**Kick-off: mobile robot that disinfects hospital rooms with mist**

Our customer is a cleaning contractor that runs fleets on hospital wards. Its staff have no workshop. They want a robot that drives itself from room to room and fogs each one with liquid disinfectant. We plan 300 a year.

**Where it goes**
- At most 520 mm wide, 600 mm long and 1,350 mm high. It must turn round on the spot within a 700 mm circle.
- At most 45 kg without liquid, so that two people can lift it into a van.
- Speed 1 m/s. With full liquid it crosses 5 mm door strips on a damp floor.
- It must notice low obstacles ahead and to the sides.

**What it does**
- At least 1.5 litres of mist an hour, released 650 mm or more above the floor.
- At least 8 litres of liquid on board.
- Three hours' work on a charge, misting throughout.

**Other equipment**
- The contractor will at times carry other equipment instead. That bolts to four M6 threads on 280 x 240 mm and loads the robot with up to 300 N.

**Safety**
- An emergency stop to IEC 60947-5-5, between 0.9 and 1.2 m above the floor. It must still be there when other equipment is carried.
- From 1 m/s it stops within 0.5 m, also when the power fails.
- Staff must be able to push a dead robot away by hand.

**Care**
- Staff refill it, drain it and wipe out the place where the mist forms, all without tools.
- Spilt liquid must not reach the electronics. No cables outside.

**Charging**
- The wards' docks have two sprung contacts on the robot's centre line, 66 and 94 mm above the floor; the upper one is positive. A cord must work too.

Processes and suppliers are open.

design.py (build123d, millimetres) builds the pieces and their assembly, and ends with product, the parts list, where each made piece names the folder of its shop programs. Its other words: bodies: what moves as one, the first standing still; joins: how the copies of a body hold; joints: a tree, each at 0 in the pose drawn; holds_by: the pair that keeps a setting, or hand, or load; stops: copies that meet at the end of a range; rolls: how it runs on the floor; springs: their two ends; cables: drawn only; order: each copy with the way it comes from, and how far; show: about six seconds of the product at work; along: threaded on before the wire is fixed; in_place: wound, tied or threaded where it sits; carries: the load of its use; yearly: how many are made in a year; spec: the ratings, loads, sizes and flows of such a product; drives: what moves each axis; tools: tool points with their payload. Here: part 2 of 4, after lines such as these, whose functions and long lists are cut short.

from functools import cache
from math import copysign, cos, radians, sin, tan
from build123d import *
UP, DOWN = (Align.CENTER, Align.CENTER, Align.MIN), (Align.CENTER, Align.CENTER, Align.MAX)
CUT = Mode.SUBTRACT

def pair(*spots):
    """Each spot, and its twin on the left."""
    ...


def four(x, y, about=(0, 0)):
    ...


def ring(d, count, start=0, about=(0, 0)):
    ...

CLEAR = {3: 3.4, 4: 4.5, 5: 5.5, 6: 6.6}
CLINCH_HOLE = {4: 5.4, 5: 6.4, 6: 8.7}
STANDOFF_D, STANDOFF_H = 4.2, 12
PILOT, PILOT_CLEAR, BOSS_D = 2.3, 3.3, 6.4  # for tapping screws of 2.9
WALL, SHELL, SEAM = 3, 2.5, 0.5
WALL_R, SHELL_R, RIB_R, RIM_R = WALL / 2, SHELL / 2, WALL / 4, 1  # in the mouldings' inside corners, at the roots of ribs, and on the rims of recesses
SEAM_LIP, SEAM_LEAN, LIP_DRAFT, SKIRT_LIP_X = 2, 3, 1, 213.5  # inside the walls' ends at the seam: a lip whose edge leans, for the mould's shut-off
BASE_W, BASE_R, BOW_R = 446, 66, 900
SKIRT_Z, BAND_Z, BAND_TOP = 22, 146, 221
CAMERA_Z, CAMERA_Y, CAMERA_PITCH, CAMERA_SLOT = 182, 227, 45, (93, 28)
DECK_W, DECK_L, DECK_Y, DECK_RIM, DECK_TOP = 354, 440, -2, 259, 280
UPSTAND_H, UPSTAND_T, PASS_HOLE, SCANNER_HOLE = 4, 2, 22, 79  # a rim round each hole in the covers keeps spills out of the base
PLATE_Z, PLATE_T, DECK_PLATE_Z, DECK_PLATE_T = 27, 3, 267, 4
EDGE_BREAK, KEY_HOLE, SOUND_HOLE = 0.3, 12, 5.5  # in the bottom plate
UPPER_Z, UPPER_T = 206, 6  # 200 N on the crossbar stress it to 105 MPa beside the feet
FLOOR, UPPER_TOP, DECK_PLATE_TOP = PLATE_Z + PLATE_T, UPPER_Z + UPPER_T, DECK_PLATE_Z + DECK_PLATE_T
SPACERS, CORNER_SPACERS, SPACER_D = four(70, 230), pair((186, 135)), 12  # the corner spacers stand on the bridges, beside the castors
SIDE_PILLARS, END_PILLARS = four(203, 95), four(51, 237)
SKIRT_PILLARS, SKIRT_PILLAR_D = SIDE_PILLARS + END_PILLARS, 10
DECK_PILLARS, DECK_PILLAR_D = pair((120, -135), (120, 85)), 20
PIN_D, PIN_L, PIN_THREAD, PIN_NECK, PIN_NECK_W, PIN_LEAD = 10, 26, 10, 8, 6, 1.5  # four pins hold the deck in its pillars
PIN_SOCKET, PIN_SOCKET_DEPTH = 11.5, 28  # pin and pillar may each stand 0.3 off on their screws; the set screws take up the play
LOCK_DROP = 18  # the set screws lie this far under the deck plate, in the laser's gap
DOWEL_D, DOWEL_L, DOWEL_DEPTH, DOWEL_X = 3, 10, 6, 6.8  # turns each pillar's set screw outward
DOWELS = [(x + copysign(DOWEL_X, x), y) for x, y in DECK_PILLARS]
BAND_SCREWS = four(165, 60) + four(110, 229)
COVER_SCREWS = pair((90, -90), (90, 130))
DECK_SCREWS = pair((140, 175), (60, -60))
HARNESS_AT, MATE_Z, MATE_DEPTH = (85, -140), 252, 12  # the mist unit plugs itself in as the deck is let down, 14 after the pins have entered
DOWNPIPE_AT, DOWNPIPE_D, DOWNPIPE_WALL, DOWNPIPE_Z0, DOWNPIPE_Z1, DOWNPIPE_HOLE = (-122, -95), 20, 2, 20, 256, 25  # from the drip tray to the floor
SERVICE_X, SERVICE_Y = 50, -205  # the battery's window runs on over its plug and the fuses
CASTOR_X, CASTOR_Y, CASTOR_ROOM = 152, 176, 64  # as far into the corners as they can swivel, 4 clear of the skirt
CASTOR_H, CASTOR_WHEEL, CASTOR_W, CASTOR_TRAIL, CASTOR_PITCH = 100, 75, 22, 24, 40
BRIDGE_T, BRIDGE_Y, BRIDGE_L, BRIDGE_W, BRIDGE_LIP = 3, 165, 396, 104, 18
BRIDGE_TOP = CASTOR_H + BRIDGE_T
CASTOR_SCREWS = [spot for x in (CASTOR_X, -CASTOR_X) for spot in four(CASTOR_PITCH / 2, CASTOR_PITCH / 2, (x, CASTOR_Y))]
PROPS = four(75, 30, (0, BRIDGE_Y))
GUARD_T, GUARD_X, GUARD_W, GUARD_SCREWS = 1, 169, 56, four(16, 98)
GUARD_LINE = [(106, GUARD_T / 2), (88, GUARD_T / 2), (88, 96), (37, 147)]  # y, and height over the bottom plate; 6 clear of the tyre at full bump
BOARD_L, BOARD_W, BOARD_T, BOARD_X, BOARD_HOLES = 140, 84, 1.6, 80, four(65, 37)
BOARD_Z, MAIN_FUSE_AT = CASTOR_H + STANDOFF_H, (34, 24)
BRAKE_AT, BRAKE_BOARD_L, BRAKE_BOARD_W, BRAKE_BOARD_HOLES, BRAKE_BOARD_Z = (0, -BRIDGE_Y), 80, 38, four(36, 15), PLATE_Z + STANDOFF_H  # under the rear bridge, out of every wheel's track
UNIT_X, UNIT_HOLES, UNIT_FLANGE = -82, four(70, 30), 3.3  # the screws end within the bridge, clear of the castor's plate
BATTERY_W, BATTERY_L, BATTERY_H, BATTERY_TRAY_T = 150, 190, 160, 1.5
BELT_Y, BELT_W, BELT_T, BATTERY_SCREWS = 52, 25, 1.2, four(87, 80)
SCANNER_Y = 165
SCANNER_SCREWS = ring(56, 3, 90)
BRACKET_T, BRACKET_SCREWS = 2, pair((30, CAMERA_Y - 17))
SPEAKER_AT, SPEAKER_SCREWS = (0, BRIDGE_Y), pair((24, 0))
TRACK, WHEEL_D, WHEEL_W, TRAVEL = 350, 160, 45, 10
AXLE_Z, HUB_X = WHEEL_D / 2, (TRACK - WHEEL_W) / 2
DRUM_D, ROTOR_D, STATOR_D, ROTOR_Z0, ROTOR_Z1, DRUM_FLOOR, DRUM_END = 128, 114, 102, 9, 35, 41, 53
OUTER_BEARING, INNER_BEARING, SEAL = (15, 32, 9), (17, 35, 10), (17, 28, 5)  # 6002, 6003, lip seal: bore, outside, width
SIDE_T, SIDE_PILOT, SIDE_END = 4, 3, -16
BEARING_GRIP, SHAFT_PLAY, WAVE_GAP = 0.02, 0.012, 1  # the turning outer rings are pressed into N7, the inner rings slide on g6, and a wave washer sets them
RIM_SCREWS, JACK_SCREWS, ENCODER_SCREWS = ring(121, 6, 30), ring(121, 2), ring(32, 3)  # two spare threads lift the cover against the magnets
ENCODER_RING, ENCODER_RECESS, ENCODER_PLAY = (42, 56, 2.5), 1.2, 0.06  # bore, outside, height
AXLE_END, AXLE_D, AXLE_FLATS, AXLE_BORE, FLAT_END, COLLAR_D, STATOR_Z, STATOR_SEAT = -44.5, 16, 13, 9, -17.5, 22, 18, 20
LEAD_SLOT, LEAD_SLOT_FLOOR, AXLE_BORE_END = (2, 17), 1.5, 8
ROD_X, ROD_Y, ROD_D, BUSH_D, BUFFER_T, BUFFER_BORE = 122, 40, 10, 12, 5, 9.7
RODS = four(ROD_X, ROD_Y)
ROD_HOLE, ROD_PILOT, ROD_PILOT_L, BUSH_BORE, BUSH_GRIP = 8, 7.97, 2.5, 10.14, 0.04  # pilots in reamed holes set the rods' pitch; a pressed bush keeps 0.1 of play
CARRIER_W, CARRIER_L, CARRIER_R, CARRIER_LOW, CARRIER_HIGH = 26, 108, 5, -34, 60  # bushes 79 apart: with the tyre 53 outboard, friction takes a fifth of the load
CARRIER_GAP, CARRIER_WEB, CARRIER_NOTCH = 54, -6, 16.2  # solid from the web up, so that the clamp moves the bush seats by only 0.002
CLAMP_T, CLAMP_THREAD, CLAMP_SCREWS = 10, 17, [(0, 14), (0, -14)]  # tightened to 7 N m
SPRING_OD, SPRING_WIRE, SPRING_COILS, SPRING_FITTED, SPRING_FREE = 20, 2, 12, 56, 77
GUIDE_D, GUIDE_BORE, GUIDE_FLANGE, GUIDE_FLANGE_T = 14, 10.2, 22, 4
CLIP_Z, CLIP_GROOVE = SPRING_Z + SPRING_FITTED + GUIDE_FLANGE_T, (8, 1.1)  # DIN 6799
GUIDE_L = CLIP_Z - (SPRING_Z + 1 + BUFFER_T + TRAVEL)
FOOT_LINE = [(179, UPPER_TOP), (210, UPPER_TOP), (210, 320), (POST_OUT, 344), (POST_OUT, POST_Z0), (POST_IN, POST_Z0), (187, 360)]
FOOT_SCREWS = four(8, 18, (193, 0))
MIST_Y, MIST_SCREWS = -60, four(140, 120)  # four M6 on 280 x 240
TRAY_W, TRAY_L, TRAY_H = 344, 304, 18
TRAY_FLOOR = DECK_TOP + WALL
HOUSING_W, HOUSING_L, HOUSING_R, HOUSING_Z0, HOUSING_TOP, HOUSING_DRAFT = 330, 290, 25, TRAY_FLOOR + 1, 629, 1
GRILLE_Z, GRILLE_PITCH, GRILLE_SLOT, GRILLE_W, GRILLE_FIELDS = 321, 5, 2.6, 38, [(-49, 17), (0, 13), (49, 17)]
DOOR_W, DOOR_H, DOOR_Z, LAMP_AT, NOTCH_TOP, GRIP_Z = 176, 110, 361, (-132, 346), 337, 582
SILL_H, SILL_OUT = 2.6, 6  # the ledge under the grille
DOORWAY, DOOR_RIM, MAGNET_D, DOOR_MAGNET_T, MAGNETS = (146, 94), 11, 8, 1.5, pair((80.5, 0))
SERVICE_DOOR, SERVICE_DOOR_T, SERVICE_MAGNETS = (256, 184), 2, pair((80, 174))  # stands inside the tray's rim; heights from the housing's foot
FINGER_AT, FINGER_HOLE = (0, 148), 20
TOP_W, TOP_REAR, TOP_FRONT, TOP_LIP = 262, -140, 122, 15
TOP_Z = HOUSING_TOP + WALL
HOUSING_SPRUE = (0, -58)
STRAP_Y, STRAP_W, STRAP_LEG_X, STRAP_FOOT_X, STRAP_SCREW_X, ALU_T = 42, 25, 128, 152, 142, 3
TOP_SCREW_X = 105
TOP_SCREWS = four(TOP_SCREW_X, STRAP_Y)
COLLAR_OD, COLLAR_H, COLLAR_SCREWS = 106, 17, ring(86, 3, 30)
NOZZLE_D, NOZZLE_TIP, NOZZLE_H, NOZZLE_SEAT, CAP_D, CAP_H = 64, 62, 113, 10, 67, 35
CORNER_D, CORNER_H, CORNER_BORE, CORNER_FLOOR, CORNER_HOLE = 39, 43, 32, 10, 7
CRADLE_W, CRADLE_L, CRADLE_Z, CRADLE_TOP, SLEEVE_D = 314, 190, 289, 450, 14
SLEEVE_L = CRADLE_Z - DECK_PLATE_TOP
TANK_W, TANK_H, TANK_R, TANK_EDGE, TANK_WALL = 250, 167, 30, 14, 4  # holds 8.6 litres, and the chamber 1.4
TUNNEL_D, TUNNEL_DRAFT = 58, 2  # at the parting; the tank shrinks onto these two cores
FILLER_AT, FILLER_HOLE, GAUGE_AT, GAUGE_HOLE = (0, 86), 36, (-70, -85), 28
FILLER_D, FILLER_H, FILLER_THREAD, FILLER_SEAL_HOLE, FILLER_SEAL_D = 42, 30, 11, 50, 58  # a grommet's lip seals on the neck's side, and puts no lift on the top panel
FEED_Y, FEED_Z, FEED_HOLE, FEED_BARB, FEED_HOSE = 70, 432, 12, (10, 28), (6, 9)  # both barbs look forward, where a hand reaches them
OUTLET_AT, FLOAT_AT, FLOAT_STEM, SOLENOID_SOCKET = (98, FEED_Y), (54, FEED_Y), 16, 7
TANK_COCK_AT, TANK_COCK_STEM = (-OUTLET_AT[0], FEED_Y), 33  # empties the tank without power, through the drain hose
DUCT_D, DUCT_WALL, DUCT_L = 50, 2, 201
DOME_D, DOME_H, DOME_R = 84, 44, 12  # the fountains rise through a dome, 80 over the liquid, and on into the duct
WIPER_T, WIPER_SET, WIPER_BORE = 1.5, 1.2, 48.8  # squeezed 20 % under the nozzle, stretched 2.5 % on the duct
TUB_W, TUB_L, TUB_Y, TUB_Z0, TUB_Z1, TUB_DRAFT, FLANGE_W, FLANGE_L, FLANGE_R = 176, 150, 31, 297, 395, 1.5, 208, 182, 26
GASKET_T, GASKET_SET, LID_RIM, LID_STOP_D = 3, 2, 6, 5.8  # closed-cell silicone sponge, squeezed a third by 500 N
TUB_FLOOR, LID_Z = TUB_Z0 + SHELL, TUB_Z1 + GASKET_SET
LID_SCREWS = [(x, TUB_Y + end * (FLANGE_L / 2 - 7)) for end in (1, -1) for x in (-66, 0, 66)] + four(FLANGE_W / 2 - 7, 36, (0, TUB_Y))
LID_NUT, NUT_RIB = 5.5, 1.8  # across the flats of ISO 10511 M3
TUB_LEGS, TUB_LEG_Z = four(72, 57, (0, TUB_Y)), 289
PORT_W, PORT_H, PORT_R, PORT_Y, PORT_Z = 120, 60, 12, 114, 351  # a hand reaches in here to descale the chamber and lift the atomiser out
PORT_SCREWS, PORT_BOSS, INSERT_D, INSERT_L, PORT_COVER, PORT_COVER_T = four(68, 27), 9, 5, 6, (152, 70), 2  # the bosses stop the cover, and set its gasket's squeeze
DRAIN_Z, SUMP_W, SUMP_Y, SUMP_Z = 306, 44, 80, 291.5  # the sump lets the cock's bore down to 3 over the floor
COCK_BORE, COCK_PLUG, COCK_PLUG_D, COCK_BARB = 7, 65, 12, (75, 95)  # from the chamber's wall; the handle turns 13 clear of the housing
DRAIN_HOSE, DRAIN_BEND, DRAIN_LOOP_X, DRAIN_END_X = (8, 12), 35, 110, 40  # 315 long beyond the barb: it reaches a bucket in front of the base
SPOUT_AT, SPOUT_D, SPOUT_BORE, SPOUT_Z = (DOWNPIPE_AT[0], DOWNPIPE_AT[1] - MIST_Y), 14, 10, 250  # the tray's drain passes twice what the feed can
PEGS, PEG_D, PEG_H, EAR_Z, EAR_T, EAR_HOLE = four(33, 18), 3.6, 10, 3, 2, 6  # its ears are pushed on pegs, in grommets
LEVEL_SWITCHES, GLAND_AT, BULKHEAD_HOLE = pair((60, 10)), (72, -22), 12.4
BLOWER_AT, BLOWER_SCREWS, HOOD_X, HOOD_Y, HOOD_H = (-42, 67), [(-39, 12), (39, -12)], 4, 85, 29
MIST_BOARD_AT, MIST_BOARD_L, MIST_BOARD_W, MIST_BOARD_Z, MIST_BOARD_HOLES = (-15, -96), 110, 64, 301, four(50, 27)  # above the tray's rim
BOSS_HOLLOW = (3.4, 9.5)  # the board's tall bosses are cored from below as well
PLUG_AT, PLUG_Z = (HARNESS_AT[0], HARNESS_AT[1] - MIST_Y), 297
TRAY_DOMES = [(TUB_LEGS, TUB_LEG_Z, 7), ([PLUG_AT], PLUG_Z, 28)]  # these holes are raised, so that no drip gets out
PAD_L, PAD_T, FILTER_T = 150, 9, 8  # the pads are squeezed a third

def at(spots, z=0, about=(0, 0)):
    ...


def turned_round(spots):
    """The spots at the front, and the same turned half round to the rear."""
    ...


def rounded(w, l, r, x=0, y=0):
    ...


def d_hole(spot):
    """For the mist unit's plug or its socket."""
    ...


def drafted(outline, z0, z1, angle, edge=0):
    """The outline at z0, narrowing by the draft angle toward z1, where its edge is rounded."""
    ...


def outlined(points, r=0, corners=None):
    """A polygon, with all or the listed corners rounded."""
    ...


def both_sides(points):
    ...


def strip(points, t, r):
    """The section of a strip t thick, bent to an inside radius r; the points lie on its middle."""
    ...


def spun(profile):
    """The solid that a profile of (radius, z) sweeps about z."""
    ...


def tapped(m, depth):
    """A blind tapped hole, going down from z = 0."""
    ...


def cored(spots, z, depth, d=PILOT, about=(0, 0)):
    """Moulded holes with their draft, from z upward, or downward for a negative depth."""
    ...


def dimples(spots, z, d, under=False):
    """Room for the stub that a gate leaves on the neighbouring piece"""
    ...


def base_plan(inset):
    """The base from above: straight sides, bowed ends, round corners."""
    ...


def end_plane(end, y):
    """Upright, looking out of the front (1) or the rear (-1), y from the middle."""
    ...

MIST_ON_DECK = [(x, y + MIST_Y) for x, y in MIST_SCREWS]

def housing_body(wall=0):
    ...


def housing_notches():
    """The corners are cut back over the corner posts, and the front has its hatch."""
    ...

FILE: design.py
def make_mist_housing():
    with BuildPart() as housing:
        add(housing_body())
        add(housing_body(WALL), mode=CUT)
        add(housing_notches(), mode=CUT)
        with BuildSketch(end_plane(-1, HOUSING_L / 2)):
            with Locations((0, DOOR_Z)):  # behind the door
                RectangleRounded(*DOORWAY, 4)
                with Locations(*MAGNETS):
                    Circle(MAGNET_D / 2 + 0.15)
            with Locations(LAMP_AT):
                Circle(BULKHEAD_HOLE / 2)
        extrude(amount=-8, mode=CUT)
        with BuildSketch(end_plane(1, HOUSING_L / 2)):  # behind the service door
            with Locations((0, HOUSING_Z0)), Locations(*SERVICE_MAGNETS):
                Circle(MAGNET_D / 2 + 0.15)
        extrude(amount=-8, mode=CUT)
        with BuildSketch(Plane.XY.offset(HOUSING_TOP)):  # under the top panel
            Circle(48)
            with Locations(FILLER_AT):
                Circle(FILLER_SEAL_D / 2 + 1.5)
            with Locations(*TOP_SCREWS):
                Circle(2.75)
        extrude(amount=-WALL - 1, mode=CUT)
    return housing.part


def make_filter_door():
    """The grille with its finger pull, about its middle. Its rim sits in the doorway and holds the filter."""
    w, h = DOORWAY
    with BuildPart() as door:
        add(drafted(rounded(w - 1, h - 1, 3.5), 0, -DOOR_RIM, 1))
        add(drafted(rounded(w - 4.4, h - 4.4, 2), -DOOR_RIM, 0, 1), mode=CUT)
        add(drafted(rounded(DOOR_W, DOOR_H, 3), 0, WALL, 3, 1))
        add(drafted(rounded(26, 2, 0.8, 0, GRILLE_Z + 81 - DOOR_Z), WALL, WALL + 4, 3))
        add(drafted(rounded(DOOR_W - 6, SILL_H, 1, 0, SILL_H + 0.2 - DOOR_H / 2), WALL, WALL + SILL_OUT, 2))
        with BuildSketch():
            with Locations(*[(x, GRILLE_Z + row * GRILLE_PITCH - DOOR_Z) for x, rows in GRILLE_FIELDS for row in range(rows)]):
                Rectangle(GRILLE_W, GRILLE_SLOT)
        extrude(amount=WALL, mode=CUT)
        with at(MAGNETS):
            Cylinder(MAGNET_D / 2 + 0.15, DOOR_MAGNET_T, align=UP, mode=CUT)
    return door.part


def make_service_door():
    """Slides up off its magnets; the slot straddles the drain cock"""
    with BuildPart() as door:
        with BuildSketch():
            RectangleRounded(*SERVICE_DOOR, 6, align=(Align.CENTER, Align.MIN))
            SlotCenterPoint((0, 0), (0, DRAIN_Z - HOUSING_Z0), 15, mode=CUT)
            holes(SERVICE_MAGNETS, MAGNET_D + 0.3)
            holes([FINGER_AT], FINGER_HOLE)
        extrude(amount=SERVICE_DOOR_T)
    return door.part


def make_top_panel():
    with BuildPart() as panel:
        add(drafted(rounded(TOP_W, TOP_FRONT - TOP_REAR, 8, 0, (TOP_FRONT + TOP_REAR) / 2), TOP_Z - TOP_LIP, TOP_Z, 1, 1.5))
        add(top_panel_room(), mode=CUT)
        add(dimples(ring(COLLAR_OD - 5, 3), TOP_Z, 4.8), mode=CUT)
        with at([(0, 0)]):
            Hole(DUCT_D / 2 + 0.75, TOP_Z)
        with at([FILLER_AT]):
            Hole(FILLER_SEAL_HOLE / 2, TOP_Z)
        with at(TOP_SCREWS):
            Hole(2.5, TOP_Z)
        with at(COLLAR_SCREWS):
            Hole(PILOT_CLEAR / 2, TOP_Z)
    return panel.part


def top_panel_room():
    """All under the panel but its lip."""
    with BuildPart() as room:
        add(drafted(rounded(TOP_W + 40, TOP_FRONT - TOP_REAR + 20, 2, 0, (TOP_FRONT + TOP_REAR) / 2 + 10 + WALL), TOP_Z - TOP_LIP, HOUSING_TOP, SEAM_LEAN, WALL_R))
        add(dimples([HOUSING_SPRUE], HOUSING_TOP, 12, under=True))
    return room.part


def make_collar():
    r, bore = COLLAR_OD / 2, NOZZLE_D / 2 + 0.2
    outer = [(bore + 0.3, WALL), (bore, COLLAR_H), (bore + 4, COLLAR_H), (r - 0.4, COLLAR_H - 7), (r, 0)]
    inner = [(r - SHELL, 0), (r - SHELL - 0.3, COLLAR_H - 8.8), (bore + 2.5, COLLAR_H - 2.1), (bore + 2.1, WALL)]
    with BuildPart() as collar:
        revolve(Plane.XZ * outlined(outer + inner, 5, [outer[2], outer[3], inner[1]]), Axis.Z)
        with at(COLLAR_SCREWS):
            Cone(BOSS_D / 2 - 0.2, BOSS_D / 2, COLLAR_H - 4.5, align=UP)
        add(cored(COLLAR_SCREWS, 0, 10), mode=CUT)
    return collar.part


def make_nozzle():
    r, tip = NOZZLE_D / 2, NOZZLE_TIP / 2
    return spun([(r - 2.8, WIPER_SET), (r, WIPER_SET), (r, 0), (r + 5, 0), (r + 5, WALL), (r, WALL), (tip, NOZZLE_H - NOZZLE_SEAT), (tip - 0.1, NOZZLE_H - 0.8), (tip - 0.6, NOZZLE_H), (tip - 2.9, NOZZLE_H)])


CAP_ROOM = [(0, 0), (NOZZLE_TIP / 2 + 0.4, 0), (NOZZLE_TIP / 2 - 0.05, 0.8), (NOZZLE_TIP / 2 - 0.15, NOZZLE_SEAT), (NOZZLE_TIP / 2 - 0.9, NOZZLE_SEAT),
            (NOZZLE_TIP / 2 - 1.1, CAP_H - 13), (CAP_D / 2 - 11, CAP_H - SHELL), (0, CAP_H - SHELL)]


def make_nozzle_cap():
    r = CAP_D / 2
    outer = [(0, 0), (r, 0), (r - 0.5, CAP_H - 12), (r - 10, CAP_H), (0, CAP_H)]
    with BuildPart() as cap:
        revolve(Plane.XZ * outlined(outer, 5, outer[2:4]), Axis.Z)
        add(spun(CAP_ROOM), mode=CUT)
        Hole(15)
        add(cored(ring(CAP_D - 16, 10, -90), CAP_H, -16, 7), mode=CUT)
    return cap.part


@cache
def tray_body(wall=0):
    return drafted(rounded(TRAY_W - 2 * wall, TRAY_L - 2 * wall, 10 - wall), DECK_TOP + TRAY_H, DECK_TOP + wall, 2, 4 - wall)


def make_drip_tray():
    with BuildPart() as tray:
        add(tray_body())
        add(tray_body(WALL), mode=CUT)
        for spots, top, d in TRAY_DOMES:
            with at(spots, TRAY_FLOOR - 1):
                Cone(d / 2 + 2.7, d / 2 + 2.3, top - TRAY_FLOOR + 1, align=UP)
            with at(spots, DECK_TOP):
                Cone(d / 2 + 0.4, d / 2, top - SHELL - DECK_TOP, align=UP, mode=CUT)
        with at(TUB_LEGS, TRAY_FLOOR):
            Hole(PILOT_CLEAR / 2 + 0.2, 20)
        extrude(Pos(0, 0, TRAY_FLOOR) * d_hole(PLUG_AT), amount=20, mode=CUT)
        with at(MIST_BOARD_HOLES, TRAY_FLOOR, MIST_BOARD_AT):
            Cone(BOSS_D / 2 + 0.1, BOSS_D / 2 - 0.1, MIST_BOARD_Z - TRAY_FLOOR, align=UP)
        add(cored(MIST_BOARD_HOLES, MIST_BOARD_Z, -9, about=MIST_BOARD_AT), mode=CUT)
        add(cored(MIST_BOARD_HOLES, DECK_TOP, BOSS_HOLLOW[1], BOSS_HOLLOW[0], MIST_BOARD_AT), mode=CUT)
        with at(MIST_SCREWS, TRAY_FLOOR):  # collars round the deck's sleeves
            Cone(SLEEVE_D / 2 + 3, SLEEVE_D / 2 + 2.8, CRADLE_Z - TRAY_FLOOR, align=UP)
        add(cored(MIST_SCREWS, CRADLE_Z, DECK_TOP - CRADLE_Z, SLEEVE_D + 1.5), mode=CUT)
        add(cored([SPOUT_AT], DECK_TOP, SPOUT_Z - DECK_TOP, SPOUT_D))  # drains into the downpipe
        add(cored([SPOUT_AT], TRAY_FLOOR, SPOUT_Z - TRAY_FLOOR, SPOUT_BORE), mode=CUT)
    return tray.part


def make_corner_post():
    r, bore = CORNER_D / 2, CORNER_BORE / 2
    return spun([(CORNER_HOLE / 2, 0), (r - 0.5, 0), (r, 0.5), (r, CORNER_H - 0.5), (r - 0.5, CORNER_H), (bore + 0.5, CORNER_H), (bore, CORNER_H - 0.5),
                 (bore, CORNER_FLOOR), (CORNER_HOLE / 2, CORNER_FLOOR)])


# Chassis


def holes(spots, d, about=(0, 0)):
    """Round holes in the sketch that is being drawn."""
    with Locations(*[(about[0] + x, about[1] + y) for x, y in spots]):
        Circle(d / 2, mode=CUT)


def make_bottom_plate():
    """The rim, the belts' slots and the holes that no screw covers are broken by EDGE_BREAK on both faces; the chamfer is left out"""
    with BuildPart() as plate:
        with BuildSketch() as outline:
            add(base_plan(11))
            with Locations(*four(CASTOR_X + CASTOR_ROOM, CASTOR_Y + CASTOR_ROOM)):  # the castors swivel in the open corners
                RectangleRounded(4 * CASTOR_ROOM, 4 * CASTOR_ROOM, CASTOR_ROOM, mode=CUT)
            with Locations(*pair((HUB_X + 42, 0))):  # open to the side, where the wheel comes out
                RectangleRounded(100, 150, 8, mode=CUT)
            fillet([v for v in outline.vertices() if abs(v.X) > BASE_W / 2 - 12 or abs(v.Y) > CASTOR_Y + CASTOR_ROOM], 5)
            for side in (1, -1):  # the key reaches the axle's clamp
                holes(CLAMP_SCREWS, KEY_HOLE, (side * ROD_X, 0))
                holes(GUARD_SCREWS, 4, (side * GUARD_X, 0))
            with Locations(*four(BATTERY_W / 2 + 1, BELT_Y)):
                RectangleRounded(4, BELT_W + 4, 1.5, mode=CUT)
            holes(SPACERS + turned_round(PROPS), CLEAR[6])
            holes(RODS, ROD_HOLE)
            holes([DOWNPIPE_AT], DOWNPIPE_HOLE)
            holes(BRAKE_BOARD_HOLES, STANDOFF_D, BRAKE_AT)
            holes(SKIRT_PILLARS, CLEAR[4])
            holes(BATTERY_SCREWS, CLINCH_HOLE[4])
            holes(SPEAKER_SCREWS, 3, SPEAKER_AT)
            holes([(0, 0)] + ring(20, 6), SOUND_HOLE, SPEAKER_AT)
        extrude(amount=PLATE_T)
    return plate.part


POST_LEAD_AT = (FOOT_LINE[0][0] + 11, 0)
SCANNER_LEAD_AT = (0, SCANNER_Y - 14)
CABLE_HOLES, CABLE_HOLE = turned_round([POST_LEAD_AT]) + [SCANNER_LEAD_AT], 18
CLIPS, CLIP_HOLE, LEAD_Z = pair((150, 0)), 5, 186  # the arch's leads are held clear of the tyres


def make_upper_plate():
    with BuildPart() as plate:
        with BuildSketch() as outline:
            add(base_plan(13))
            with Locations((0, 0)):  # the battery comes out through this window
                RectangleRounded(BATTERY_W + 6, BATTERY_L + 18, 4, mode=CUT)
            with Locations((SERVICE_X, SERVICE_Y)):
                RectangleRounded(SERVICE_X + BATTERY_W / 2 + 3, -SERVICE_Y, 12, align=(Align.MAX, Align.MIN), mode=CUT)
            fillet(outline.vertices().sort_by_distance((SERVICE_X, -BATTERY_L / 2 - 9))[0], 12)
            holes(SPACERS + DECK_PILLARS + turned_round(CORNER_SPACERS + FOOT_SCREWS), CLEAR[6])
            holes(RODS, ROD_HOLE)
            holes(DOWELS, CLEAR[3])
            add(d_hole(HARNESS_AT), mode=CUT)
            holes([DOWNPIPE_AT], DOWNPIPE_HOLE)
            holes(BAND_SCREWS + COVER_SCREWS + BRACKET_SCREWS, 4)
            holes(SCANNER_SCREWS, CLEAR[3], (0, SCANNER_Y))
            holes(CABLE_HOLES, CABLE_HOLE)
            holes(CLIPS, CLIP_HOLE)
            with Locations(*[(x + copysign(9, x), y) for x, y in SIDE_PILLARS]):  # the key reaches the skirt's screws through these notches
                SlotOverall(30, 12, mode=CUT)
            with Locations(*[(x, y + copysign(9, y)) for x, y in END_PILLARS]):
                SlotOverall(30, 12, rotation=90, mode=CUT)
        extrude(amount=UPPER_T)
    return plate.part


def make_deck_plate():
    with BuildPart() as plate:
        with BuildSketch():
            RectangleRounded(DECK_W - 14, DECK_L - 14, 14)
            with Locations(*[(0, y - DECK_Y) for y in (10, 150)]):
                RectangleRounded(180, 90, 20, mode=CUT)
            with Locations((-20, HARNESS_AT[1] - DECK_Y)):
                RectangleRounded(140, 90, 20, mode=CUT)
            holes(DECK_PILLARS, CLEAR[6], (0, -DECK_Y))
            holes(MIST_ON_DECK, CLINCH_HOLE[6], (0, -DECK_Y))
            holes(DECK_SCREWS, 4, (0, -DECK_Y))
            holes([HARNESS_AT, DOWNPIPE_AT], PASS_HOLE, (0, -DECK_Y))
        extrude(amount=DECK_PLATE_T)
    return plate.part


def pillar(d, length, m, depth):
    """Round bar with a tapped hole in each end."""
    with BuildPart() as bar:
        Cylinder(d / 2, length, align=UP)
        chamfer(bar.edges().filter_by(GeomType.CIRCLE), 0.4)
        with Locations(Pos(0, 0, length), Rot(180, 0, 0)):
            add(tapped(m, depth), mode=CUT)
    return bar.part


SPACER_L, PROP_L, SKIRT_PILLAR_L, DECK_PILLAR_L = UPPER_Z - FLOOR, CASTOR_H - FLOOR, BAND_Z - WALL - FLOOR, DECK_PLATE_Z - UPPER_TOP
CORNER_SPACER_L = UPPER_Z - BRIDGE_TOP
THREAD_DEPTH = {3: 8, 4: 10, 5: 14, 6: 12}


def make_spacer():
    return pillar(SPACER_D, SPACER_L, 6, THREAD_DEPTH[6])


def make_corner_spacer():
    return pillar(SPACER_D, CORNER_SPACER_L, 6, THREAD_DEPTH[6])


def make_bridge_prop():
    return pillar(SPACER_D, PROP_L, 6, THREAD_DEPTH[6])


def make_skirt_pillar():
    return pillar(SKIRT_PILLAR_D, SKIRT_PILLAR_L, 4, THREAD_DEPTH[4])


def make_deck_pillar():
    """A socket for the deck's pin, with a set screw from the side."""
    r, socket, floor = DECK_PILLAR_D / 2, PIN_SOCKET / 2, DECK_PILLAR_L - PIN_SOCKET_DEPTH
    with BuildPart() as bar:
        add(spun([(0, 0), (r - 0.4, 0), (r, 0.4), (r, DECK_PILLAR_L - 0.4), (r - 0.4, DECK_PILLAR_L), (socket + 0.5, DECK_PILLAR_L), (socket, DECK_PILLAR_L - 0.5), (socket, floor), (0, floor - 0.6 * socket)]))
        with Locations(Rot(180, 0, 0)):
            add(tapped(6, THREAD_DEPTH[6]), mode=CUT)
        with at([(0, 0)], DECK_PILLAR_L - LOCK_DROP):
            Cylinder(5 / 2, r, rotation=(0, 90, 0), align=UP, mode=CUT)
        with at([(DOWEL_X, 0)]):
            add(spun([(0, 0), (DOWEL_D / 2, 0), (DOWEL_D / 2, DOWEL_DEPTH + 1.5), (0, DOWEL_DEPTH + 1.5 + 0.3 * DOWEL_D)]), mode=CUT)
    return bar.part


def make_deck_pin():
    """Hangs from z = 0; the set screw stands in its neck."""
    r, neck, top, low = PIN_D / 2, PIN_NECK / 2, PIN_NECK_W / 2 - LOCK_DROP, -PIN_NECK_W / 2 - LOCK_DROP
    with BuildPart() as pin:
        add(spun([(0, 0), (r - 0.4, 0), (r, -0.4), (r, top), (neck, top), (neck, low), (r, low), (r, PIN_LEAD - PIN_L), (r - PIN_LEAD, -PIN_L), (0, -PIN_L)]))
        add(tapped(6, PIN_THREAD), mode=CUT)
    return pin.part


def make_downpipe():
    return sleeve(DOWNPIPE_D - 2 * DOWNPIPE_WALL, DOWNPIPE_D, DOWNPIPE_Z1 - DOWNPIPE_Z0)


def make_deck_sleeve():
    """Takes the clamping force past the deck cover and the drip tray."""
    return sleeve(CLEAR[6], SLEEVE_D, SLEEVE_L)


STANDOFFS = [(BOARD_X + x, BRIDGE_Y + y) for x, y in BOARD_HOLES]
UNIT_SCREWS = [(UNIT_X + x, BRIDGE_Y + y) for x, y in UNIT_HOLES]


def make_castor_bridge():
    """A channel: two castors hang under it; a board and a bought unit stand on it."""
    y = (BRIDGE_W - BRIDGE_T) / 2
    with BuildPart() as bridge:
        section = strip(both_sides([(y, BRIDGE_TOP - BRIDGE_LIP), (y, CASTOR_H + BRIDGE_T / 2)]), BRIDGE_T, BRIDGE_T)
        extrude(Pos(0, BRIDGE_Y) * (Plane.YZ * section), amount=BRIDGE_L / 2, both=True)
        for spots, d in ((CASTOR_SCREWS, CLINCH_HOLE[5]), (UNIT_SCREWS, 3), (STANDOFFS, STANDOFF_D), (PROPS + CORNER_SPACERS, CLEAR[6])):
            with at(spots):
                Hole(d / 2, BRIDGE_TOP + 1)
    return bridge.part


def make_mudguard():
    """Keeps what the tyre throws off the boards."""
    with BuildPart() as guard:
        extrude(Plane.YZ * strip(both_sides(GUARD_LINE), GUARD_T, GUARD_T), amount=GUARD_W / 2, both=True)
        with at(GUARD_SCREWS):
            Hole(2.5, 2 * GUARD_T)
    return guard.part


def make_battery_tray():
    t, x, y, high = BATTERY_TRAY_T, BATTERY_W / 2 + 1.75, BATTERY_L / 2 + 1.75, 22
    with BuildPart() as tray:
        extrude(Plane.YZ * strip(both_sides([(y, high), (y, t / 2)]), t, t), amount=BATTERY_W / 2 - 15, both=True)
        extrude(Plane.XZ * strip(both_sides([(x, high), (x, t / 2)]), t, t), amount=BELT_Y - BELT_W, both=True)
        with BuildSketch():
            RectangleRounded(BATTERY_W - 6, BATTERY_L - 6, 2)
            with Locations(*[(0, y) for _, y in BATTERY_SCREWS[::2]]):  # ears
                RectangleRounded(2 * BATTERY_SCREWS[0][0] + 16, 18, 4)
            holes(BATTERY_SCREWS, 5)
        extrude(amount=t)
    return tray.part


def make_camera_bracket():
    y, z = CAMERA_Y - BRACKET_T / 2, UPPER_Z - BRACKET_T / 2
    with BuildPart() as bracket:
        extrude(Plane.YZ * strip([(CAMERA_Y - 25, z), (y, z), (y, CAMERA_Z - 10)], BRACKET_T, BRACKET_T), amount=40, both=True)
        with at(BRACKET_SCREWS, UPPER_Z):
            Hole(CLEAR[4] / 2, 5)
        with BuildSketch(end_plane(1, CAMERA_Y)):
            with Locations(*pair((CAMERA_PITCH / 2, CAMERA_Z))):
                Circle(CLEAR[3] / 2)
            with Locations((0, CAMERA_Z)):  # for the camera's plug
                SlotOverall(20, 11)
        extrude(amount=-BRACKET_T, mode=CUT)
    return bracket.part


def circuit_board(length, width, spots):
    with BuildPart() as board:
        with BuildSketch():
            RectangleRounded(length, width, 3)
            holes(spots, 3.2)
        extrude(amount=BOARD_T)
    return board.part


def make_power_board():
    with BuildPart() as board:
        add(circuit_board(BOARD_L, BOARD_W, BOARD_HOLES))
        with at([MAIN_FUSE_AT]):  # for the fuse holder's peg
            Hole(1.2)
    return board.part


def make_controller_board():
    return circuit_board(BOARD_L, BOARD_W, BOARD_HOLES)


def make_brake_board():
    return circuit_board(BRAKE_BOARD_L, BRAKE_BOARD_W, BRAKE_BOARD_HOLES)


def make_mist_board():
    return circuit_board(MIST_BOARD_L, MIST_BOARD_W, MIST_BOARD_HOLES)


# Suspension and hub motors


ROD_END = [(ROD_PILOT / 2 - 0.5, -ROD_PILOT_L), (ROD_PILOT / 2, 0.5 - ROD_PILOT_L), (ROD_PILOT / 2, 0), (ROD_D / 2 - 0.2, 0), (ROD_D / 2, 0.4)]  # radius, and height over the shoulder


def make_guide_rod():
    with BuildPart() as rod:
        add(spun([(0, -ROD_PILOT_L), *ROD_END, *[(r, SPACER_L - z) for r, z in reversed(ROD_END)], (0, SPACER_L + ROD_PILOT_L)]))
        with Locations(Pos(0, 0, SPACER_L + ROD_PILOT_L), Pos(0, 0, -ROD_PILOT_L) * Rot(180, 0, 0)):
            add(tapped(5, THREAD_DEPTH[5]), mode=CUT)
        with BuildSketch(Plane.XY.offset(CLIP_Z - FLOOR)):
            Circle(ROD_D)
            Circle(CLIP_GROOVE[0] / 2, mode=CUT)
        extrude(amount=CLIP_GROOVE[1], mode=CUT)
    return rod.part


def sleeve(bore, outside, length):
    return spun([(bore / 2, 0), (outside / 2, 0), (outside / 2, length), (bore / 2, length)])


def make_spring():
    return sleeve(SPRING_OD - 2 * SPRING_WIRE, SPRING_OD, SPRING_FITTED)


def make_spring_guide():
    """Seats the spring; its nose is the upper end stop."""
    r, bore, flange, neck = GUIDE_D / 2, GUIDE_BORE / 2, GUIDE_FLANGE / 2, GUIDE_L - GUIDE_FLANGE_T
    return spun([(bore, 0), (r - 0.5, 0), (r, 0.5), (r, neck), (flange, neck), (flange, GUIDE_L), (bore, GUIDE_L)])


def make_wheel_carrier():
    """About the axle's middle, which runs along x."""
    with BuildPart() as carrier:
        extrude(Pos(0, 0, CARRIER_LOW) * rounded(CARRIER_W, CARRIER_L, CARRIER_R), amount=CARRIER_HIGH - CARRIER_LOW)
        with at([(0, 0)], CARRIER_WEB):
            Box(CARRIER_W, CARRIER_GAP, CARRIER_L, align=DOWN, mode=CUT)
        with at([(0, 0)], AXLE_FLATS / 2):  # the axle's upper flat bears here
            Box(CARRIER_W, CARRIER_NOTCH, AXLE_D, align=DOWN, mode=CUT)
        with at([(0, ROD_Y), (0, -ROD_Y)]):
            Hole(BUSH_D / 2)
        chamfer(carrier.edges().filter_by(GeomType.CIRCLE).filter_by(lambda e: abs(e.radius - BUSH_D / 2) < 0.01), 0.5)
        with Locations(*[Pos(x, y, CARRIER_WEB) * Rot(180, 0, 0) for x, y in CLAMP_SCREWS]):
            add(tapped(6, CLAMP_THREAD), mode=CUT)
    return carrier.part


def make_axle_clamp():
    with BuildPart() as clamp:
        with BuildSketch():
            RectangleRounded(CARRIER_W - 2, CARRIER_GAP - 6, 3)
            holes(CLAMP_SCREWS, CLEAR[6])
        extrude(amount=CLAMP_T)
    return clamp.part


# Radius and z, from the outer end inward; the stator's seat is 0.04 tight, which carries 80 N m and more
AXLE_TIP, WAVE_Z = DRUM_FLOOR + OUTER_BEARING[2], DRUM_FLOOR - WAVE_GAP
OUTER_SEAT, INNER_SEAT = (OUTER_BEARING[0] - SHAFT_PLAY) / 2, (INNER_BEARING[0] - SHAFT_PLAY) / 2
AXLE_OUTER = [(OUTER_SEAT - 0.6, AXLE_TIP), (OUTER_SEAT, AXLE_TIP - 0.6), (OUTER_SEAT, WAVE_Z), (STATOR_SEAT / 2 - 0.5, WAVE_Z),
              (STATOR_SEAT / 2 + 0.02, WAVE_Z - 1), (STATOR_SEAT / 2 + 0.02, STATOR_Z), (COLLAR_D / 2, STATOR_Z)]

AXLE_INNER = [(COLLAR_D / 2, 0), (INNER_SEAT, 0), (INNER_SEAT, FLAT_END + 1), (AXLE_D / 2, FLAT_END), (AXLE_D / 2, AXLE_END + 0.6), (AXLE_D / 2 - 0.6, AXLE_END)]


def make_axle():
    with BuildPart() as axle:
        add(spun([(0, AXLE_TIP)] + AXLE_OUTER + AXLE_INNER + [(AXLE_BORE / 2, AXLE_END), (AXLE_BORE / 2, AXLE_BORE_END), (0, AXLE_BORE_END + 0.3 * AXLE_BORE)]))
        with at(pair((AXLE_FLATS / 2 + 5, 0)), FLAT_END):
            Box(10, AXLE_D + 4, FLAT_END - AXLE_END, align=DOWN, mode=CUT)
        with BuildSketch(Plane.YZ.offset(LEAD_SLOT_FLOOR)):  # the motor's lead leaves the bore here
            with Locations((0, sum(LEAD_SLOT) / 2)):
                SlotOverall(LEAD_SLOT[1] - LEAD_SLOT[0], AXLE_BORE, rotation=90)
        extrude(amount=-COLLAR_D, mode=CUT)
    return axle.part


DRUM_SEAT, SIDE_SEAT = (OUTER_BEARING[1] - BEARING_GRIP) / 2, (INNER_BEARING[1] - BEARING_GRIP) / 2
DRUM_INSIDE = [(ROTOR_D / 2 + 0.5, 0), (ROTOR_D / 2, 0.5), (ROTOR_D / 2, ROTOR_Z1), (ROTOR_D / 2 - 3, ROTOR_Z1), (ROTOR_D / 2 - 3, DRUM_FLOOR), (DRUM_SEAT + 0.5, DRUM_FLOOR),
               (DRUM_SEAT, DRUM_FLOOR + 0.5), (DRUM_SEAT, AXLE_TIP), (13.5, AXLE_TIP), (13.5, AXLE_TIP + 1.3), (0, AXLE_TIP + 1.3)]
DRUM_OUTSIDE = [(19, DRUM_END), (20, DRUM_END - 1), (20, WHEEL_W), (DRUM_D / 2 - 1, WHEEL_W), (DRUM_D / 2, WHEEL_W - 1), (DRUM_D / 2, 0)]


def make_drum():
    with BuildPart() as drum:
        add(spun(DRUM_INSIDE + [(0, DRUM_END)] + DRUM_OUTSIDE))
        with Locations(*[Pos(x, y) * Rot(180, 0, 0) for x, y in RIM_SCREWS]):
            add(tapped(3, THREAD_DEPTH[3]), mode=CUT)
    return drum.part


ENCODER_SEAT = (ENCODER_RING[1] + ENCODER_PLAY) / 2  # centres the encoder ring on the bearing
SIDE_INSIDE = [(ROTOR_D / 2 - 5, SIDE_PILOT), (ROTOR_D / 2 - 5, ENCODER_RECESS), (ENCODER_SEAT + 0.3, ENCODER_RECESS), (ENCODER_SEAT, ENCODER_RECESS - 0.3), (ENCODER_SEAT, 0),
               (SIDE_SEAT + 0.5, 0), (SIDE_SEAT, -0.5), (SIDE_SEAT, -INNER_BEARING[2]),
               (SEAL[1] / 2, -INNER_BEARING[2]), (SEAL[1] / 2, SIDE_END + 0.5), (SEAL[1] / 2 + 0.5, SIDE_END)]
SIDE_BACK = [(21, SIDE_END), (22, SIDE_END + 1), (22, -SIDE_T), (DRUM_D / 2, -SIDE_T)]
SIDE_RIM = [(DRUM_D / 2, 0), (ROTOR_D / 2 - 0.02, 0), (ROTOR_D / 2 - 0.02, SIDE_PILOT - 0.5), (ROTOR_D / 2 - 0.5, SIDE_PILOT)]


def make_side_cover():
    with BuildPart() as cover:
        add(spun(SIDE_INSIDE + SIDE_BACK + SIDE_RIM))
        with at(RIM_SCREWS):
            Hole(CLEAR[3] / 2)
        with at(JACK_SCREWS):
            Hole(3 / 2)
    return cover.part


# Mist unit, inside


STRAP_SCREWS = four(STRAP_SCREW_X, STRAP_Y)


def make_tank_cradle():
    x, low, high = CRADLE_W / 2 - ALU_T / 2, CRADLE_Z + ALU_T / 2, CRADLE_TOP - ALU_T / 2
    with BuildPart() as cradle:
        extrude(Plane.XZ * strip(both_sides([(x - 30, low), (x, low), (x, high)]), ALU_T, ALU_T), amount=CRADLE_L / 2, both=True)
        with BuildSketch(Plane.XY.offset(CRADLE_Z)):  # the feet run on under the corner posts
            with Locations(*pair((MIST_SCREWS[0][0] - 6, 0))):
                RectangleRounded(30, 2 * MIST_SCREWS[0][1] + 30, 10)
            holes(MIST_SCREWS, 7.5)
        extrude(amount=ALU_T)
        with BuildSketch(Plane.YZ):
            with Locations((0, (low + high) / 2)):
                RectangleRounded(CRADLE_L - 70, 95, 15)
        extrude(amount=CRADLE_W, both=True, mode=CUT)
        with BuildSketch(Plane.XY.offset(CRADLE_TOP)):
            Circle(DUCT_D / 2 + 4)
            with Locations(OUTLET_AT, TANK_COCK_AT):  # open to the front, for the tank's elbow and cock
                SlotCenterPoint((0, CRADLE_L / 2), (0, 0), 30)
            with Locations(*STRAP_SCREWS):
                Circle(CLINCH_HOLE[4] / 2)
        extrude(amount=-ALU_T, mode=CUT)
    return cradle.part


STRAP_TOP = HOUSING_TOP - WALL


def make_tank_strap():
    low, high = CRADLE_TOP + ALU_T / 2, STRAP_TOP - ALU_T / 2
    with BuildPart() as strap:
        extrude(Plane.XZ * strip(both_sides([(STRAP_FOOT_X, low), (STRAP_LEG_X, low), (STRAP_LEG_X, high)]), ALU_T, ALU_T), amount=STRAP_W / 2, both=True)
        for x, d in ((STRAP_SCREW_X, 5), (TOP_SCREW_X, CLINCH_HOLE[4])):
            with at(pair((x, 0))):
                Hole(d / 2, STRAP_TOP + 1)
    return strap.part


def tank_body(wall=0):
    waist, mouth = TUNNEL_D / 2 + wall, TUNNEL_D / 2 + wall + (TANK_H / 2 - wall) * tan(radians(TUNNEL_DRAFT))
    with BuildPart() as body:
        extrude(Pos(0, 0, wall) * rounded(TANK_W - 2 * wall, TANK_W - 2 * wall, TANK_R - wall), amount=TANK_H - 2 * wall)
        fillet(body.faces().filter_by(Plane.XY).edges(), TANK_EDGE - wall)
        add(spun([(0, wall), (mouth, wall), (waist, TANK_H / 2), (mouth, TANK_H - wall), (0, TANK_H - wall)]), mode=CUT)  # the duct's tunnel is the baffle too
        fillet(body.edges().filter_by(GeomType.CIRCLE).filter_by(lambda e: abs(e.radius - mouth) < 0.01), 8 - wall)
    return body.part


def make_tank():
    with BuildPart() as tank:
        add(tank_body())
        add(tank_body(TANK_WALL), mode=CUT)
        with at([FILLER_AT], TANK_H):
            Hole(FILLER_HOLE / 2, 2 * TANK_WALL)
        with at([GAUGE_AT], TANK_H):
            Hole(GAUGE_HOLE / 2, 2 * TANK_WALL)
        with at([OUTLET_AT, TANK_COCK_AT]):
            Hole(FEED_HOLE / 2, 2 * TANK_WALL)
    return tank.part


@cache
def tub_body(wall=0):
    flare = (TUB_Z1 - TUB_Z0) * tan(radians(TUB_DRAFT)) - wall
    front, back = TUB_Y + TUB_L / 2 + flare, SUMP_Y - flare
    with BuildPart() as body:
        add(drafted(rounded(TUB_W + 2 * flare, TUB_L + 2 * flare, 16 + flare, 0, TUB_Y), TUB_Z1, TUB_Z0 + wall, TUB_DRAFT, 4 - wall))
        add(drafted(rounded(SUMP_W + 2 * flare, front - back, 7 + flare, 0, (front + back) / 2), TUB_Z1, SUMP_Z + wall, TUB_DRAFT, 4 - wall))
    return body.part


DRAIN_SEAT = Plane((0, TUB_Y + TUB_L / 2 + (DRAIN_Z - TUB_Z0) * tan(radians(TUB_DRAFT)), DRAIN_Z), x_dir=(-1, 0, 0), z_dir=(0, cos(radians(TUB_DRAFT)), -sin(radians(TUB_DRAFT))))
DRAIN_RUNS = [COCK_BARB[1] + 4 + DRAIN_BEND, COCK_BARB[1] + 4 - DRAIN_BEND]  # the stowed hose's two straights, from that seat


def flange_outline(beyond):
    return rounded(FLANGE_W + 2 * beyond, FLANGE_L + 2 * beyond, FLANGE_R + beyond, 0, TUB_Y)


PORT_FACE = Plane((0, PORT_Y, PORT_Z), x_dir=(-1, 0, 0), z_dir=(0, 1, 0))
FLANGE_UNDERSIDE = Plane((0, TUB_Y + TUB_L / 2 + SHELL, TUB_Z1 - SHELL)).rotated((0.6, 0, 0))  # draft for the port's slide


def port_outline(beyond):
    return rounded(PORT_W + 2 * beyond, PORT_H + 2 * beyond, PORT_R + beyond)


def make_chamber():
    root = TUB_Y + TUB_L / 2 - PORT_Y
    with BuildPart() as tub:
        add(drafted(flange_outline(0), TUB_Z1, TUB_Z1 - SHELL, 2))
        split(bisect_by=FLANGE_UNDERSIDE)
        add(tub_body())
        add(PORT_FACE * drafted(port_outline(SHELL + 0.2), root, 0, 1))
        with Locations(PORT_FACE.offset(root)), Locations(*PORT_SCREWS):
            Cone(PORT_BOSS / 2 + 0.15, PORT_BOSS / 2, GASKET_SET - root, align=UP)
        for x, _ in LID_SCREWS[:3]:  # no spanner reaches over the port, so two ribs hold each nut there
            for side in (1, -1):
                add(PORT_FACE * drafted(rounded(NUT_RIB, 4, 0.4, x + side * (LID_NUT + NUT_RIB) / 2, TUB_Z1 - SHELL - PORT_Z), root, 5, 0.6))
        add(tub_body(SHELL), mode=CUT)
        add(PORT_FACE * drafted(port_outline(0), 0, root - WALL, 1), mode=CUT)
        add(PORT_FACE * cored(PORT_SCREWS, GASKET_SET, -INSERT_L - 1.5, INSERT_D - 0.06), mode=CUT)
        with at(LID_SCREWS, TUB_Z1):
            Hole(CLEAR[3] / 2 + 0.1, SHELL)
        with at(TUB_LEGS, TUB_LEG_Z):
            Cone(BOSS_D / 2 - 0.1, BOSS_D / 2 + 0.1, TUB_Z0 - TUB_LEG_Z, align=UP)
        add(cored(TUB_LEGS, TUB_LEG_Z, TUB_Z0 - TUB_LEG_Z), mode=CUT)
        with at(PEGS, TUB_FLOOR):
            Cone(PEG_D / 2, PEG_D / 2 - 0.1, PEG_H, align=UP)
        with Locations((0, TUB_Y + TUB_L / 2, DRAIN_Z)):
            Cylinder(BULKHEAD_HOLE / 2, 10, rotation=(90, 0, 0), mode=CUT)
    return tub.part


def hood_body(wall=0):
    """Turns the blower's air down onto the liquid."""
    return drafted(rounded(34 - 2 * wall, 38 - 2 * wall, 5 - wall, HOOD_X + 17, HOOD_Y), 0, SHELL + HOOD_H - wall, 1, 4 - wall)


SOCKET_H = 12


def dome_body(wall=0):
    r, top = DOME_D / 2 - wall, DOME_H - wall
    shoulder = (r - top * tan(radians(TUB_DRAFT)), top)
    with BuildPart() as dome:
        revolve(Plane.XZ * outlined([(0, 0), (r, 0), shoulder, (0, top)], DOME_R - wall, [shoulder]), Axis.Z)
    return dome.part


def lid_room():
    """Within the rim, which stiffens the lid between its screws."""
    return drafted(flange_outline(0.7), -LID_RIM, 0, 2)


def make_chamber_lid():
    with BuildPart() as lid:
        add(drafted(flange_outline(2.9), -LID_RIM, SHELL, 2, 2))
        add(lid_room(), mode=CUT)
        with at(LID_SCREWS):  # stops that set the gasket's squeeze
            Cylinder(LID_STOP_D / 2, GASKET_SET, align=DOWN)
        add(hood_body())
        add(hood_body(SHELL), mode=CUT)
        add(dome_body())
        add(dome_body(SHELL), mode=CUT)
        with at([(0, 0)], DOME_H):
            Cone(DUCT_D / 2 + 2.6, DUCT_D / 2 + 2.3, SOCKET_H - SHELL, align=UP)
            Hole(DUCT_D / 2 - DUCT_WALL)
            Cone(DUCT_D / 2, DUCT_D / 2 + 0.15, SOCKET_H - SHELL, align=UP, mode=CUT)
        with at(BLOWER_SCREWS, 0, BLOWER_AT):
            Cone(BOSS_D / 2 - 0.2, BOSS_D / 2, 7.5, align=DOWN)
        add(cored(BLOWER_SCREWS, SHELL, -8, about=BLOWER_AT), mode=CUT)
        with at(LID_SCREWS):
            Hole(PILOT_CLEAR / 2 + 0.2, SHELL)
        with at(LEVEL_SWITCHES + [FLOAT_AT, GLAND_AT]):
            Hole(BULKHEAD_HOLE / 2, SHELL)
        with Locations((HOOD_X, HOOD_Y, SHELL + 12.5)):
            Box(10, 25, 20, mode=CUT)
    return lid.part


def make_lid_gasket():
    with BuildPart() as gasket:
        with BuildSketch():
            RectangleRounded(FLANGE_W - 1, FLANGE_L - 1, FLANGE_R - 0.5)
            RectangleRounded(TUB_W, TUB_L, 16, mode=CUT)
            holes(LID_SCREWS, LID_STOP_D + 0.7, (0, -TUB_Y))
        extrude(amount=GASKET_T)
    return gasket.part


def make_duct_seal():
    return sleeve(WIPER_BORE, NOZZLE_D - 0.6, WIPER_T)


def make_port_gasket():
    """Silicone sponge, stuck on the cover by its own adhesive back."""
    with BuildPart() as gasket:
        with BuildSketch():
            add(port_outline(4.5))
            add(port_outline(-2), mode=CUT)
        extrude(amount=GASKET_T)
    return gasket.part


def make_port_cover():
    with BuildPart() as cover:
        with BuildSketch():
            RectangleRounded(*PORT_COVER, 8)
            holes(PORT_SCREWS, 5)
        extrude(amount=PORT_COVER_T)
    return cover.part


def make_duct():
    return sleeve(DUCT_D - 2 * DUCT_WALL, DUCT_D, DUCT_L)


def pad(w, l, t):
    with BuildPart() as foam:
        with BuildSketch():
            RectangleRounded(w, l, 3)
        extrude(amount=t)
    return foam.part


def make_tank_pad():
    return pad(PAD_L, STRAP_W - 1, PAD_T)


def make_air_filter():
    return pad(DOORWAY[0] - 2, DOORWAY[1] - 2, FILTER_T)  # 2.5 larger than the door's rim


# Bought parts, to their outer sizes


@cache
def make_screw(kind, d, length):
    """Bears on z = 0, the shank below."""
    r = d / 2
    with BuildPart() as screw:
        if kind == "countersunk":
            top, head = 0, [(1.12 * d, 0), (r, -0.62 * d)]
        elif kind == "cap":
            top, head = d, [(0.75 * d, d), (0.83 * d, 0.9 * d), (0.83 * d, 0), (r, 0)]
        elif kind == "flanged":
            top, head = 0.55 * d, [(0.38 * d, 0.55 * d), (0.87 * d, 0.2 * d), (1.18 * d, 0.2 * d), (1.18 * d, 0), (r, 0)]
        elif kind == "tapping":
            top, head = 2.4, [(1.8, 2.4), (2.75, 1.4), (2.75, 0), (r, 0)]
        else:
            top, rim = 0.55 * d, min(0.95 * d, 5.25)
            head = [(0.38 * d, top), (0.9 * rim, 0.23 * d), (rim, 0.08 * d), (rim, 0), (r, 0)]
        tip = [(r, 2.3 - length), (0.3, -length)] if kind == "tapping" else [(r, 0.12 * d - length), (0.38 * d, -length)]
        add(spun([(0, top)] + head + tip + [(0, -length)]))
        with BuildSketch(Plane.XY.offset(top)):
            if kind == "tapping":
                Rectangle(2.8, 0.6)
                Rectangle(0.6, 2.8)
            else:
                RegularPolygon({3: 2, 4: 2.5, 5: 3, 6: 5 if kind == "cap" else 4}[d] / 2 * 0.99, 6, major_radius=False)
        extrude(amount=-0.35 * d, mode=CUT)
    return screw.part


@cache
def make_nut(d, flats, height):
    with BuildPart() as nut:
        with BuildSketch():
            RegularPolygon(flats / 2, 6, major_radius=False)
            Circle(d / 2, mode=CUT)
        extrude(amount=height)
    return nut.part


def stepped(bore, *steps):
    """A round part of (diameter, from, to) steps, lowest first."""
    return spun([(bore / 2, steps[0][1]), *[(d / 2, z) for d, *ends in steps for z in ends], (bore / 2, steps[-1][2])])


def make_clinch_nut(m):
    return stepped(m, (CLINCH_HOLE[m], -0.9, 0), {4: (7.9, 0, 2), 5: (8.7, 0, 2), 6: (11, 0, 4)}[m])


def make_retaining_ring():
    with BuildPart() as clip:
        with BuildSketch():
            Circle(8)
            Circle(CLIP_GROOVE[0] / 2, mode=CUT)
            Polygon((0, 2), (9, 4.6), (9, -4.6), (0, -2), align=None, mode=CUT)
        extrude(amount=1)
    return clip.part


def make_bearing(size, part):
    bore, outside, width = size
    race = bore + 0.32 * (outside - bore)
    return sleeve(bore, race, width) if part == "inner" else sleeve(race + 0.1, outside, width)


def make_lip_seal():
    bore, outside, width = (SEAL[0] / 2, SEAL[1] / 2 + 0.1, SEAL[2])
    return spun([(outside, 0), (outside, width), (outside - 1.5, width), (outside - 1.5, 1.2), (bore + 2, 1.2), (bore + 1.6, width - 1), (bore, width - 1.6), (bore + 0.6, 0)])


def make_stator():
    """27 wound teeth on a webbed hub. The Hall sensors sit in every third slot, at the air gap, and read the rotor's own magnets."""
    with BuildPart() as stator:
        add(spun([(STATOR_SEAT / 2, STATOR_Z), (31, STATOR_Z), (31, ROTOR_Z0 + 1), (37, ROTOR_Z0 + 1), (37, ROTOR_Z1 - 1), (31, ROTOR_Z1 - 1), (31, STATOR_Z + 8),
                  (15, STATOR_Z + 8), (15, ROTOR_Z1), (STATOR_SEAT / 2, ROTOR_Z1)]))
        with BuildSketch(Plane.XY.offset(ROTOR_Z0 + 1)):
            Circle(STATOR_D / 2)
            Circle(STATOR_D / 2 - 3, mode=CUT)
            with PolarLocations(STATOR_D / 2, 27, 180 / 27):
                Rectangle(10, 2, mode=CUT)
        extrude(amount=ROTOR_Z1 - ROTOR_Z0 - 2)
        with at([(0, 0)], (ROTOR_Z0 + ROTOR_Z1) / 2), PolarLocations(42.4, 27):
            Box(11.6, 7.8, ROTOR_Z1 - ROTOR_Z0 + 6)
        with at([(0, 0)], ROTOR_Z0 + 1), PolarLocations(STATOR_D / 2 - 1.5, 3, 180 / 27, 120):
            Box(2, 3, 4, align=UP)
        with at(ENCODER_SCREWS):
            Hole(3 / 2)
    return stator.part


def make_magnet_ring():
    """30 magnets in a steel ring."""
    with BuildPart() as rotor:
        with BuildSketch(Plane.XY.offset(ROTOR_Z0)):
            Circle(ROTOR_D / 2 - 0.03)
            Circle(STATOR_D / 2 + 0.6, mode=CUT)
            with PolarLocations(STATOR_D / 2 + 1, 30):
                Rectangle(4, 1.5, mode=CUT)
        extrude(amount=ROTOR_Z1 - ROTOR_Z0)
    return rotor.part


READER_Z = 4


def make_encoder_reader():
    with BuildPart() as reader:
        with BuildSketch(Plane.XY.offset(READER_Z)):
            Circle(30)
            Circle(COLLAR_D / 2 + 1, mode=CUT)
            Rectangle(20, 10, align=(Align.MAX, Align.CENTER), mode=CUT)
        extrude(amount=BOARD_T)
        with at(ENCODER_SCREWS, READER_Z):
            Cylinder(3, STATOR_Z - READER_Z, align=UP)
            Hole(CLEAR[3] / 2)
    return reader.part


def make_tyre():
    r, rim = WHEEL_D / 2, DRUM_D / 2
    grooves = [p for z in (WHEEL_W / 3, 2 * WHEEL_W / 3) for p in ((r, z - 1.5), (r - 2, z - 1), (r - 2, z + 1), (r, z + 1.5))]
    with BuildPart() as tyre:
        revolve(Plane.XZ * outlined([(rim, 0), (r, 0), *grooves, (r, WHEEL_W), (rim, WHEEL_W)], 6, [(r, 0), (r, WHEEL_W)]), Axis.Z)
    return tyre.part


def make_castor_plate():
    with BuildPart() as plate:
        extrude(Pos(0, 0, CASTOR_H) * rounded(CASTOR_PITCH + 12, CASTOR_PITCH + 12, 5), amount=-3)
        add(stepped(0, (10, CASTOR_H - 12, CASTOR_H - 8), (34, CASTOR_H - 8, CASTOR_H - 3)))
        with at(four(CASTOR_PITCH / 2, CASTOR_PITCH / 2), CASTOR_H):
            Hole(CLEAR[5] / 2, 3)
    return plate.part


def make_castor_fork():
    top, axle = CASTOR_H - 8.05, CASTOR_WHEEL / 2
    with BuildPart() as fork:
        add(stepped(10.1, (34, top - 5, top)))
        leg = [(9, top - 2), (-11, top - 2), (-CASTOR_TRAIL - 8, axle + 2), (-CASTOR_TRAIL - 4, axle - 8), (-CASTOR_TRAIL + 7, axle - 7)]
        for x in (CASTOR_W / 2 + 1, -CASTOR_W / 2 - 3.5):
            extrude(Plane.YZ.offset(x) * outlined(leg), amount=2.5, dir=(1, 0, 0))
        with Locations((0, -CASTOR_TRAIL, axle)):
            Cylinder(3, CASTOR_W + 10, rotation=(0, 90, 0))
    return fork.part


def make_castor_wheel():
    r, w = CASTOR_WHEEL / 2, CASTOR_W / 2
    half = [(r, w), (r - 7, w), (r - 8, w - 3), (9, w - 3), (8, w + 0.9), (3.03, w + 0.9)]
    with BuildPart() as wheel:
        revolve(Plane.XZ * outlined([(x, -z) for x, z in reversed(half)] + half, 4, [(r, -w), (r, w)]), Axis.Z)
    return wheel.part


def make_battery():
    with BuildPart() as pack:
        Box(BATTERY_W, BATTERY_L, BATTERY_H, align=UP)
        fillet(pack.edges(), 3)
        with Locations((0, -BATTERY_L / 2, BATTERY_H - 25)):  # its XT60 socket
            Box(16, 12, 9)
        with BuildSketch(Plane.XZ):  # its carrying handle
            with Locations((0, BATTERY_H)):
                RectangleRounded(110, 48, 14)
                RectangleRounded(104, 42, 11, mode=CUT)
        extrude(amount=11, both=True)
    return pack.part


def make_battery_belt():
    low, high = PLATE_Z, FLOOR + BATTERY_TRAY_T + BATTERY_H
    with BuildPart() as belt:
        with BuildSketch(Plane.XZ):
            with Locations((0, (low + high) / 2)):
                RectangleRounded(BATTERY_W + 2 * BELT_T, high - low + 2 * BELT_T, 3 + BELT_T)
                RectangleRounded(BATTERY_W, high - low, 3, mode=CUT)
            with Locations((25, high + 3)):  # buckle
                RectangleRounded(30, 5, 2)
        extrude(amount=BELT_W / 2, both=True)
    return belt.part


def flanged_unit(height):
    with BuildPart() as unit:
        with BuildSketch():
            RectangleRounded(150, 88, 3)
            Rectangle(120, 88, mode=CUT)  # it stands on its two flanges
            holes(UNIT_HOLES, CLEAR[3])
        extrude(amount=UNIT_FLANGE)
        extrude(Pos(0, 0, UNIT_FLANGE) * rounded(126, 88, 3), amount=height - UNIT_FLANGE)
    return unit.part


DRIVER_H, COMPUTER_H = 31, 46


def make_servo_driver():
    with BuildPart() as driver:
        add(flanged_unit(DRIVER_H))
        with at([(0, 0)], DRIVER_H), GridLocations(0, 7, 1, 7):  # fins
            Box(110, 2, 8, align=UP)
        with at([(x, -34) for x in (-45, -15, 15, 45)] + [(0, 34), (40, 34)], DRIVER_H):  # plugs
            Box(22, 10, 9, align=UP)
    return driver.part


def make_computer():
    with BuildPart() as computer:
        add(flanged_unit(COMPUTER_H))
        with at([(0, 8)], COMPUTER_H):  # fan
            Box(50, 50, 10, align=UP)
        with at([(0, 8)], COMPUTER_H + 10), PolarLocations(14, 7):
            Box(16, 7, 6, mode=CUT)
        with at([(x, -34) for x in (-50, -25, 0, 25, 50)], COMPUTER_H):  # plugs
            Box(16, 9, 9, align=UP)
    return computer.part


def make_scanner_base():
    with BuildPart() as base:
        add(stepped(0, (76, 0, 20), (10, 20, 26)))
        with at(SCANNER_SCREWS):
            Cylinder(3 / 2, 7, align=UP, mode=CUT)
        with at([(0, SCANNER_LEAD_AT[1] - SCANNER_Y)]):
            Box(10, 6, 6, align=DOWN)
    return base.part


def make_scanner_head():
    with BuildPart() as head:
        revolve(Plane.XZ * outlined([(5.05, 20.05), (35, 20.05), (33, 41), (0, 41), (0, 26.5), (5.05, 26.5)], 3, [(33, 41)]), Axis.Z)
        with Locations(*[(x, 35, 31) for x in (11, -11)]):  # sender and receiver
            Cylinder(5, 12, rotation=(90, 0, 0), mode=CUT)
    return head.part


def make_depth_camera():
    with BuildPart() as camera:
        with BuildSketch():
            SlotOverall(90, 25)
        extrude(amount=25)
        with at([(x, 0) for x in (-32, -17, 3, 32)], 25):
            Hole(4, 0.8)
        with at(pair((CAMERA_PITCH / 2, 0))):
            Cylinder(3 / 2, 6, align=UP, mode=CUT)
        Box(12, 7, 8, align=DOWN)
    return camera.part
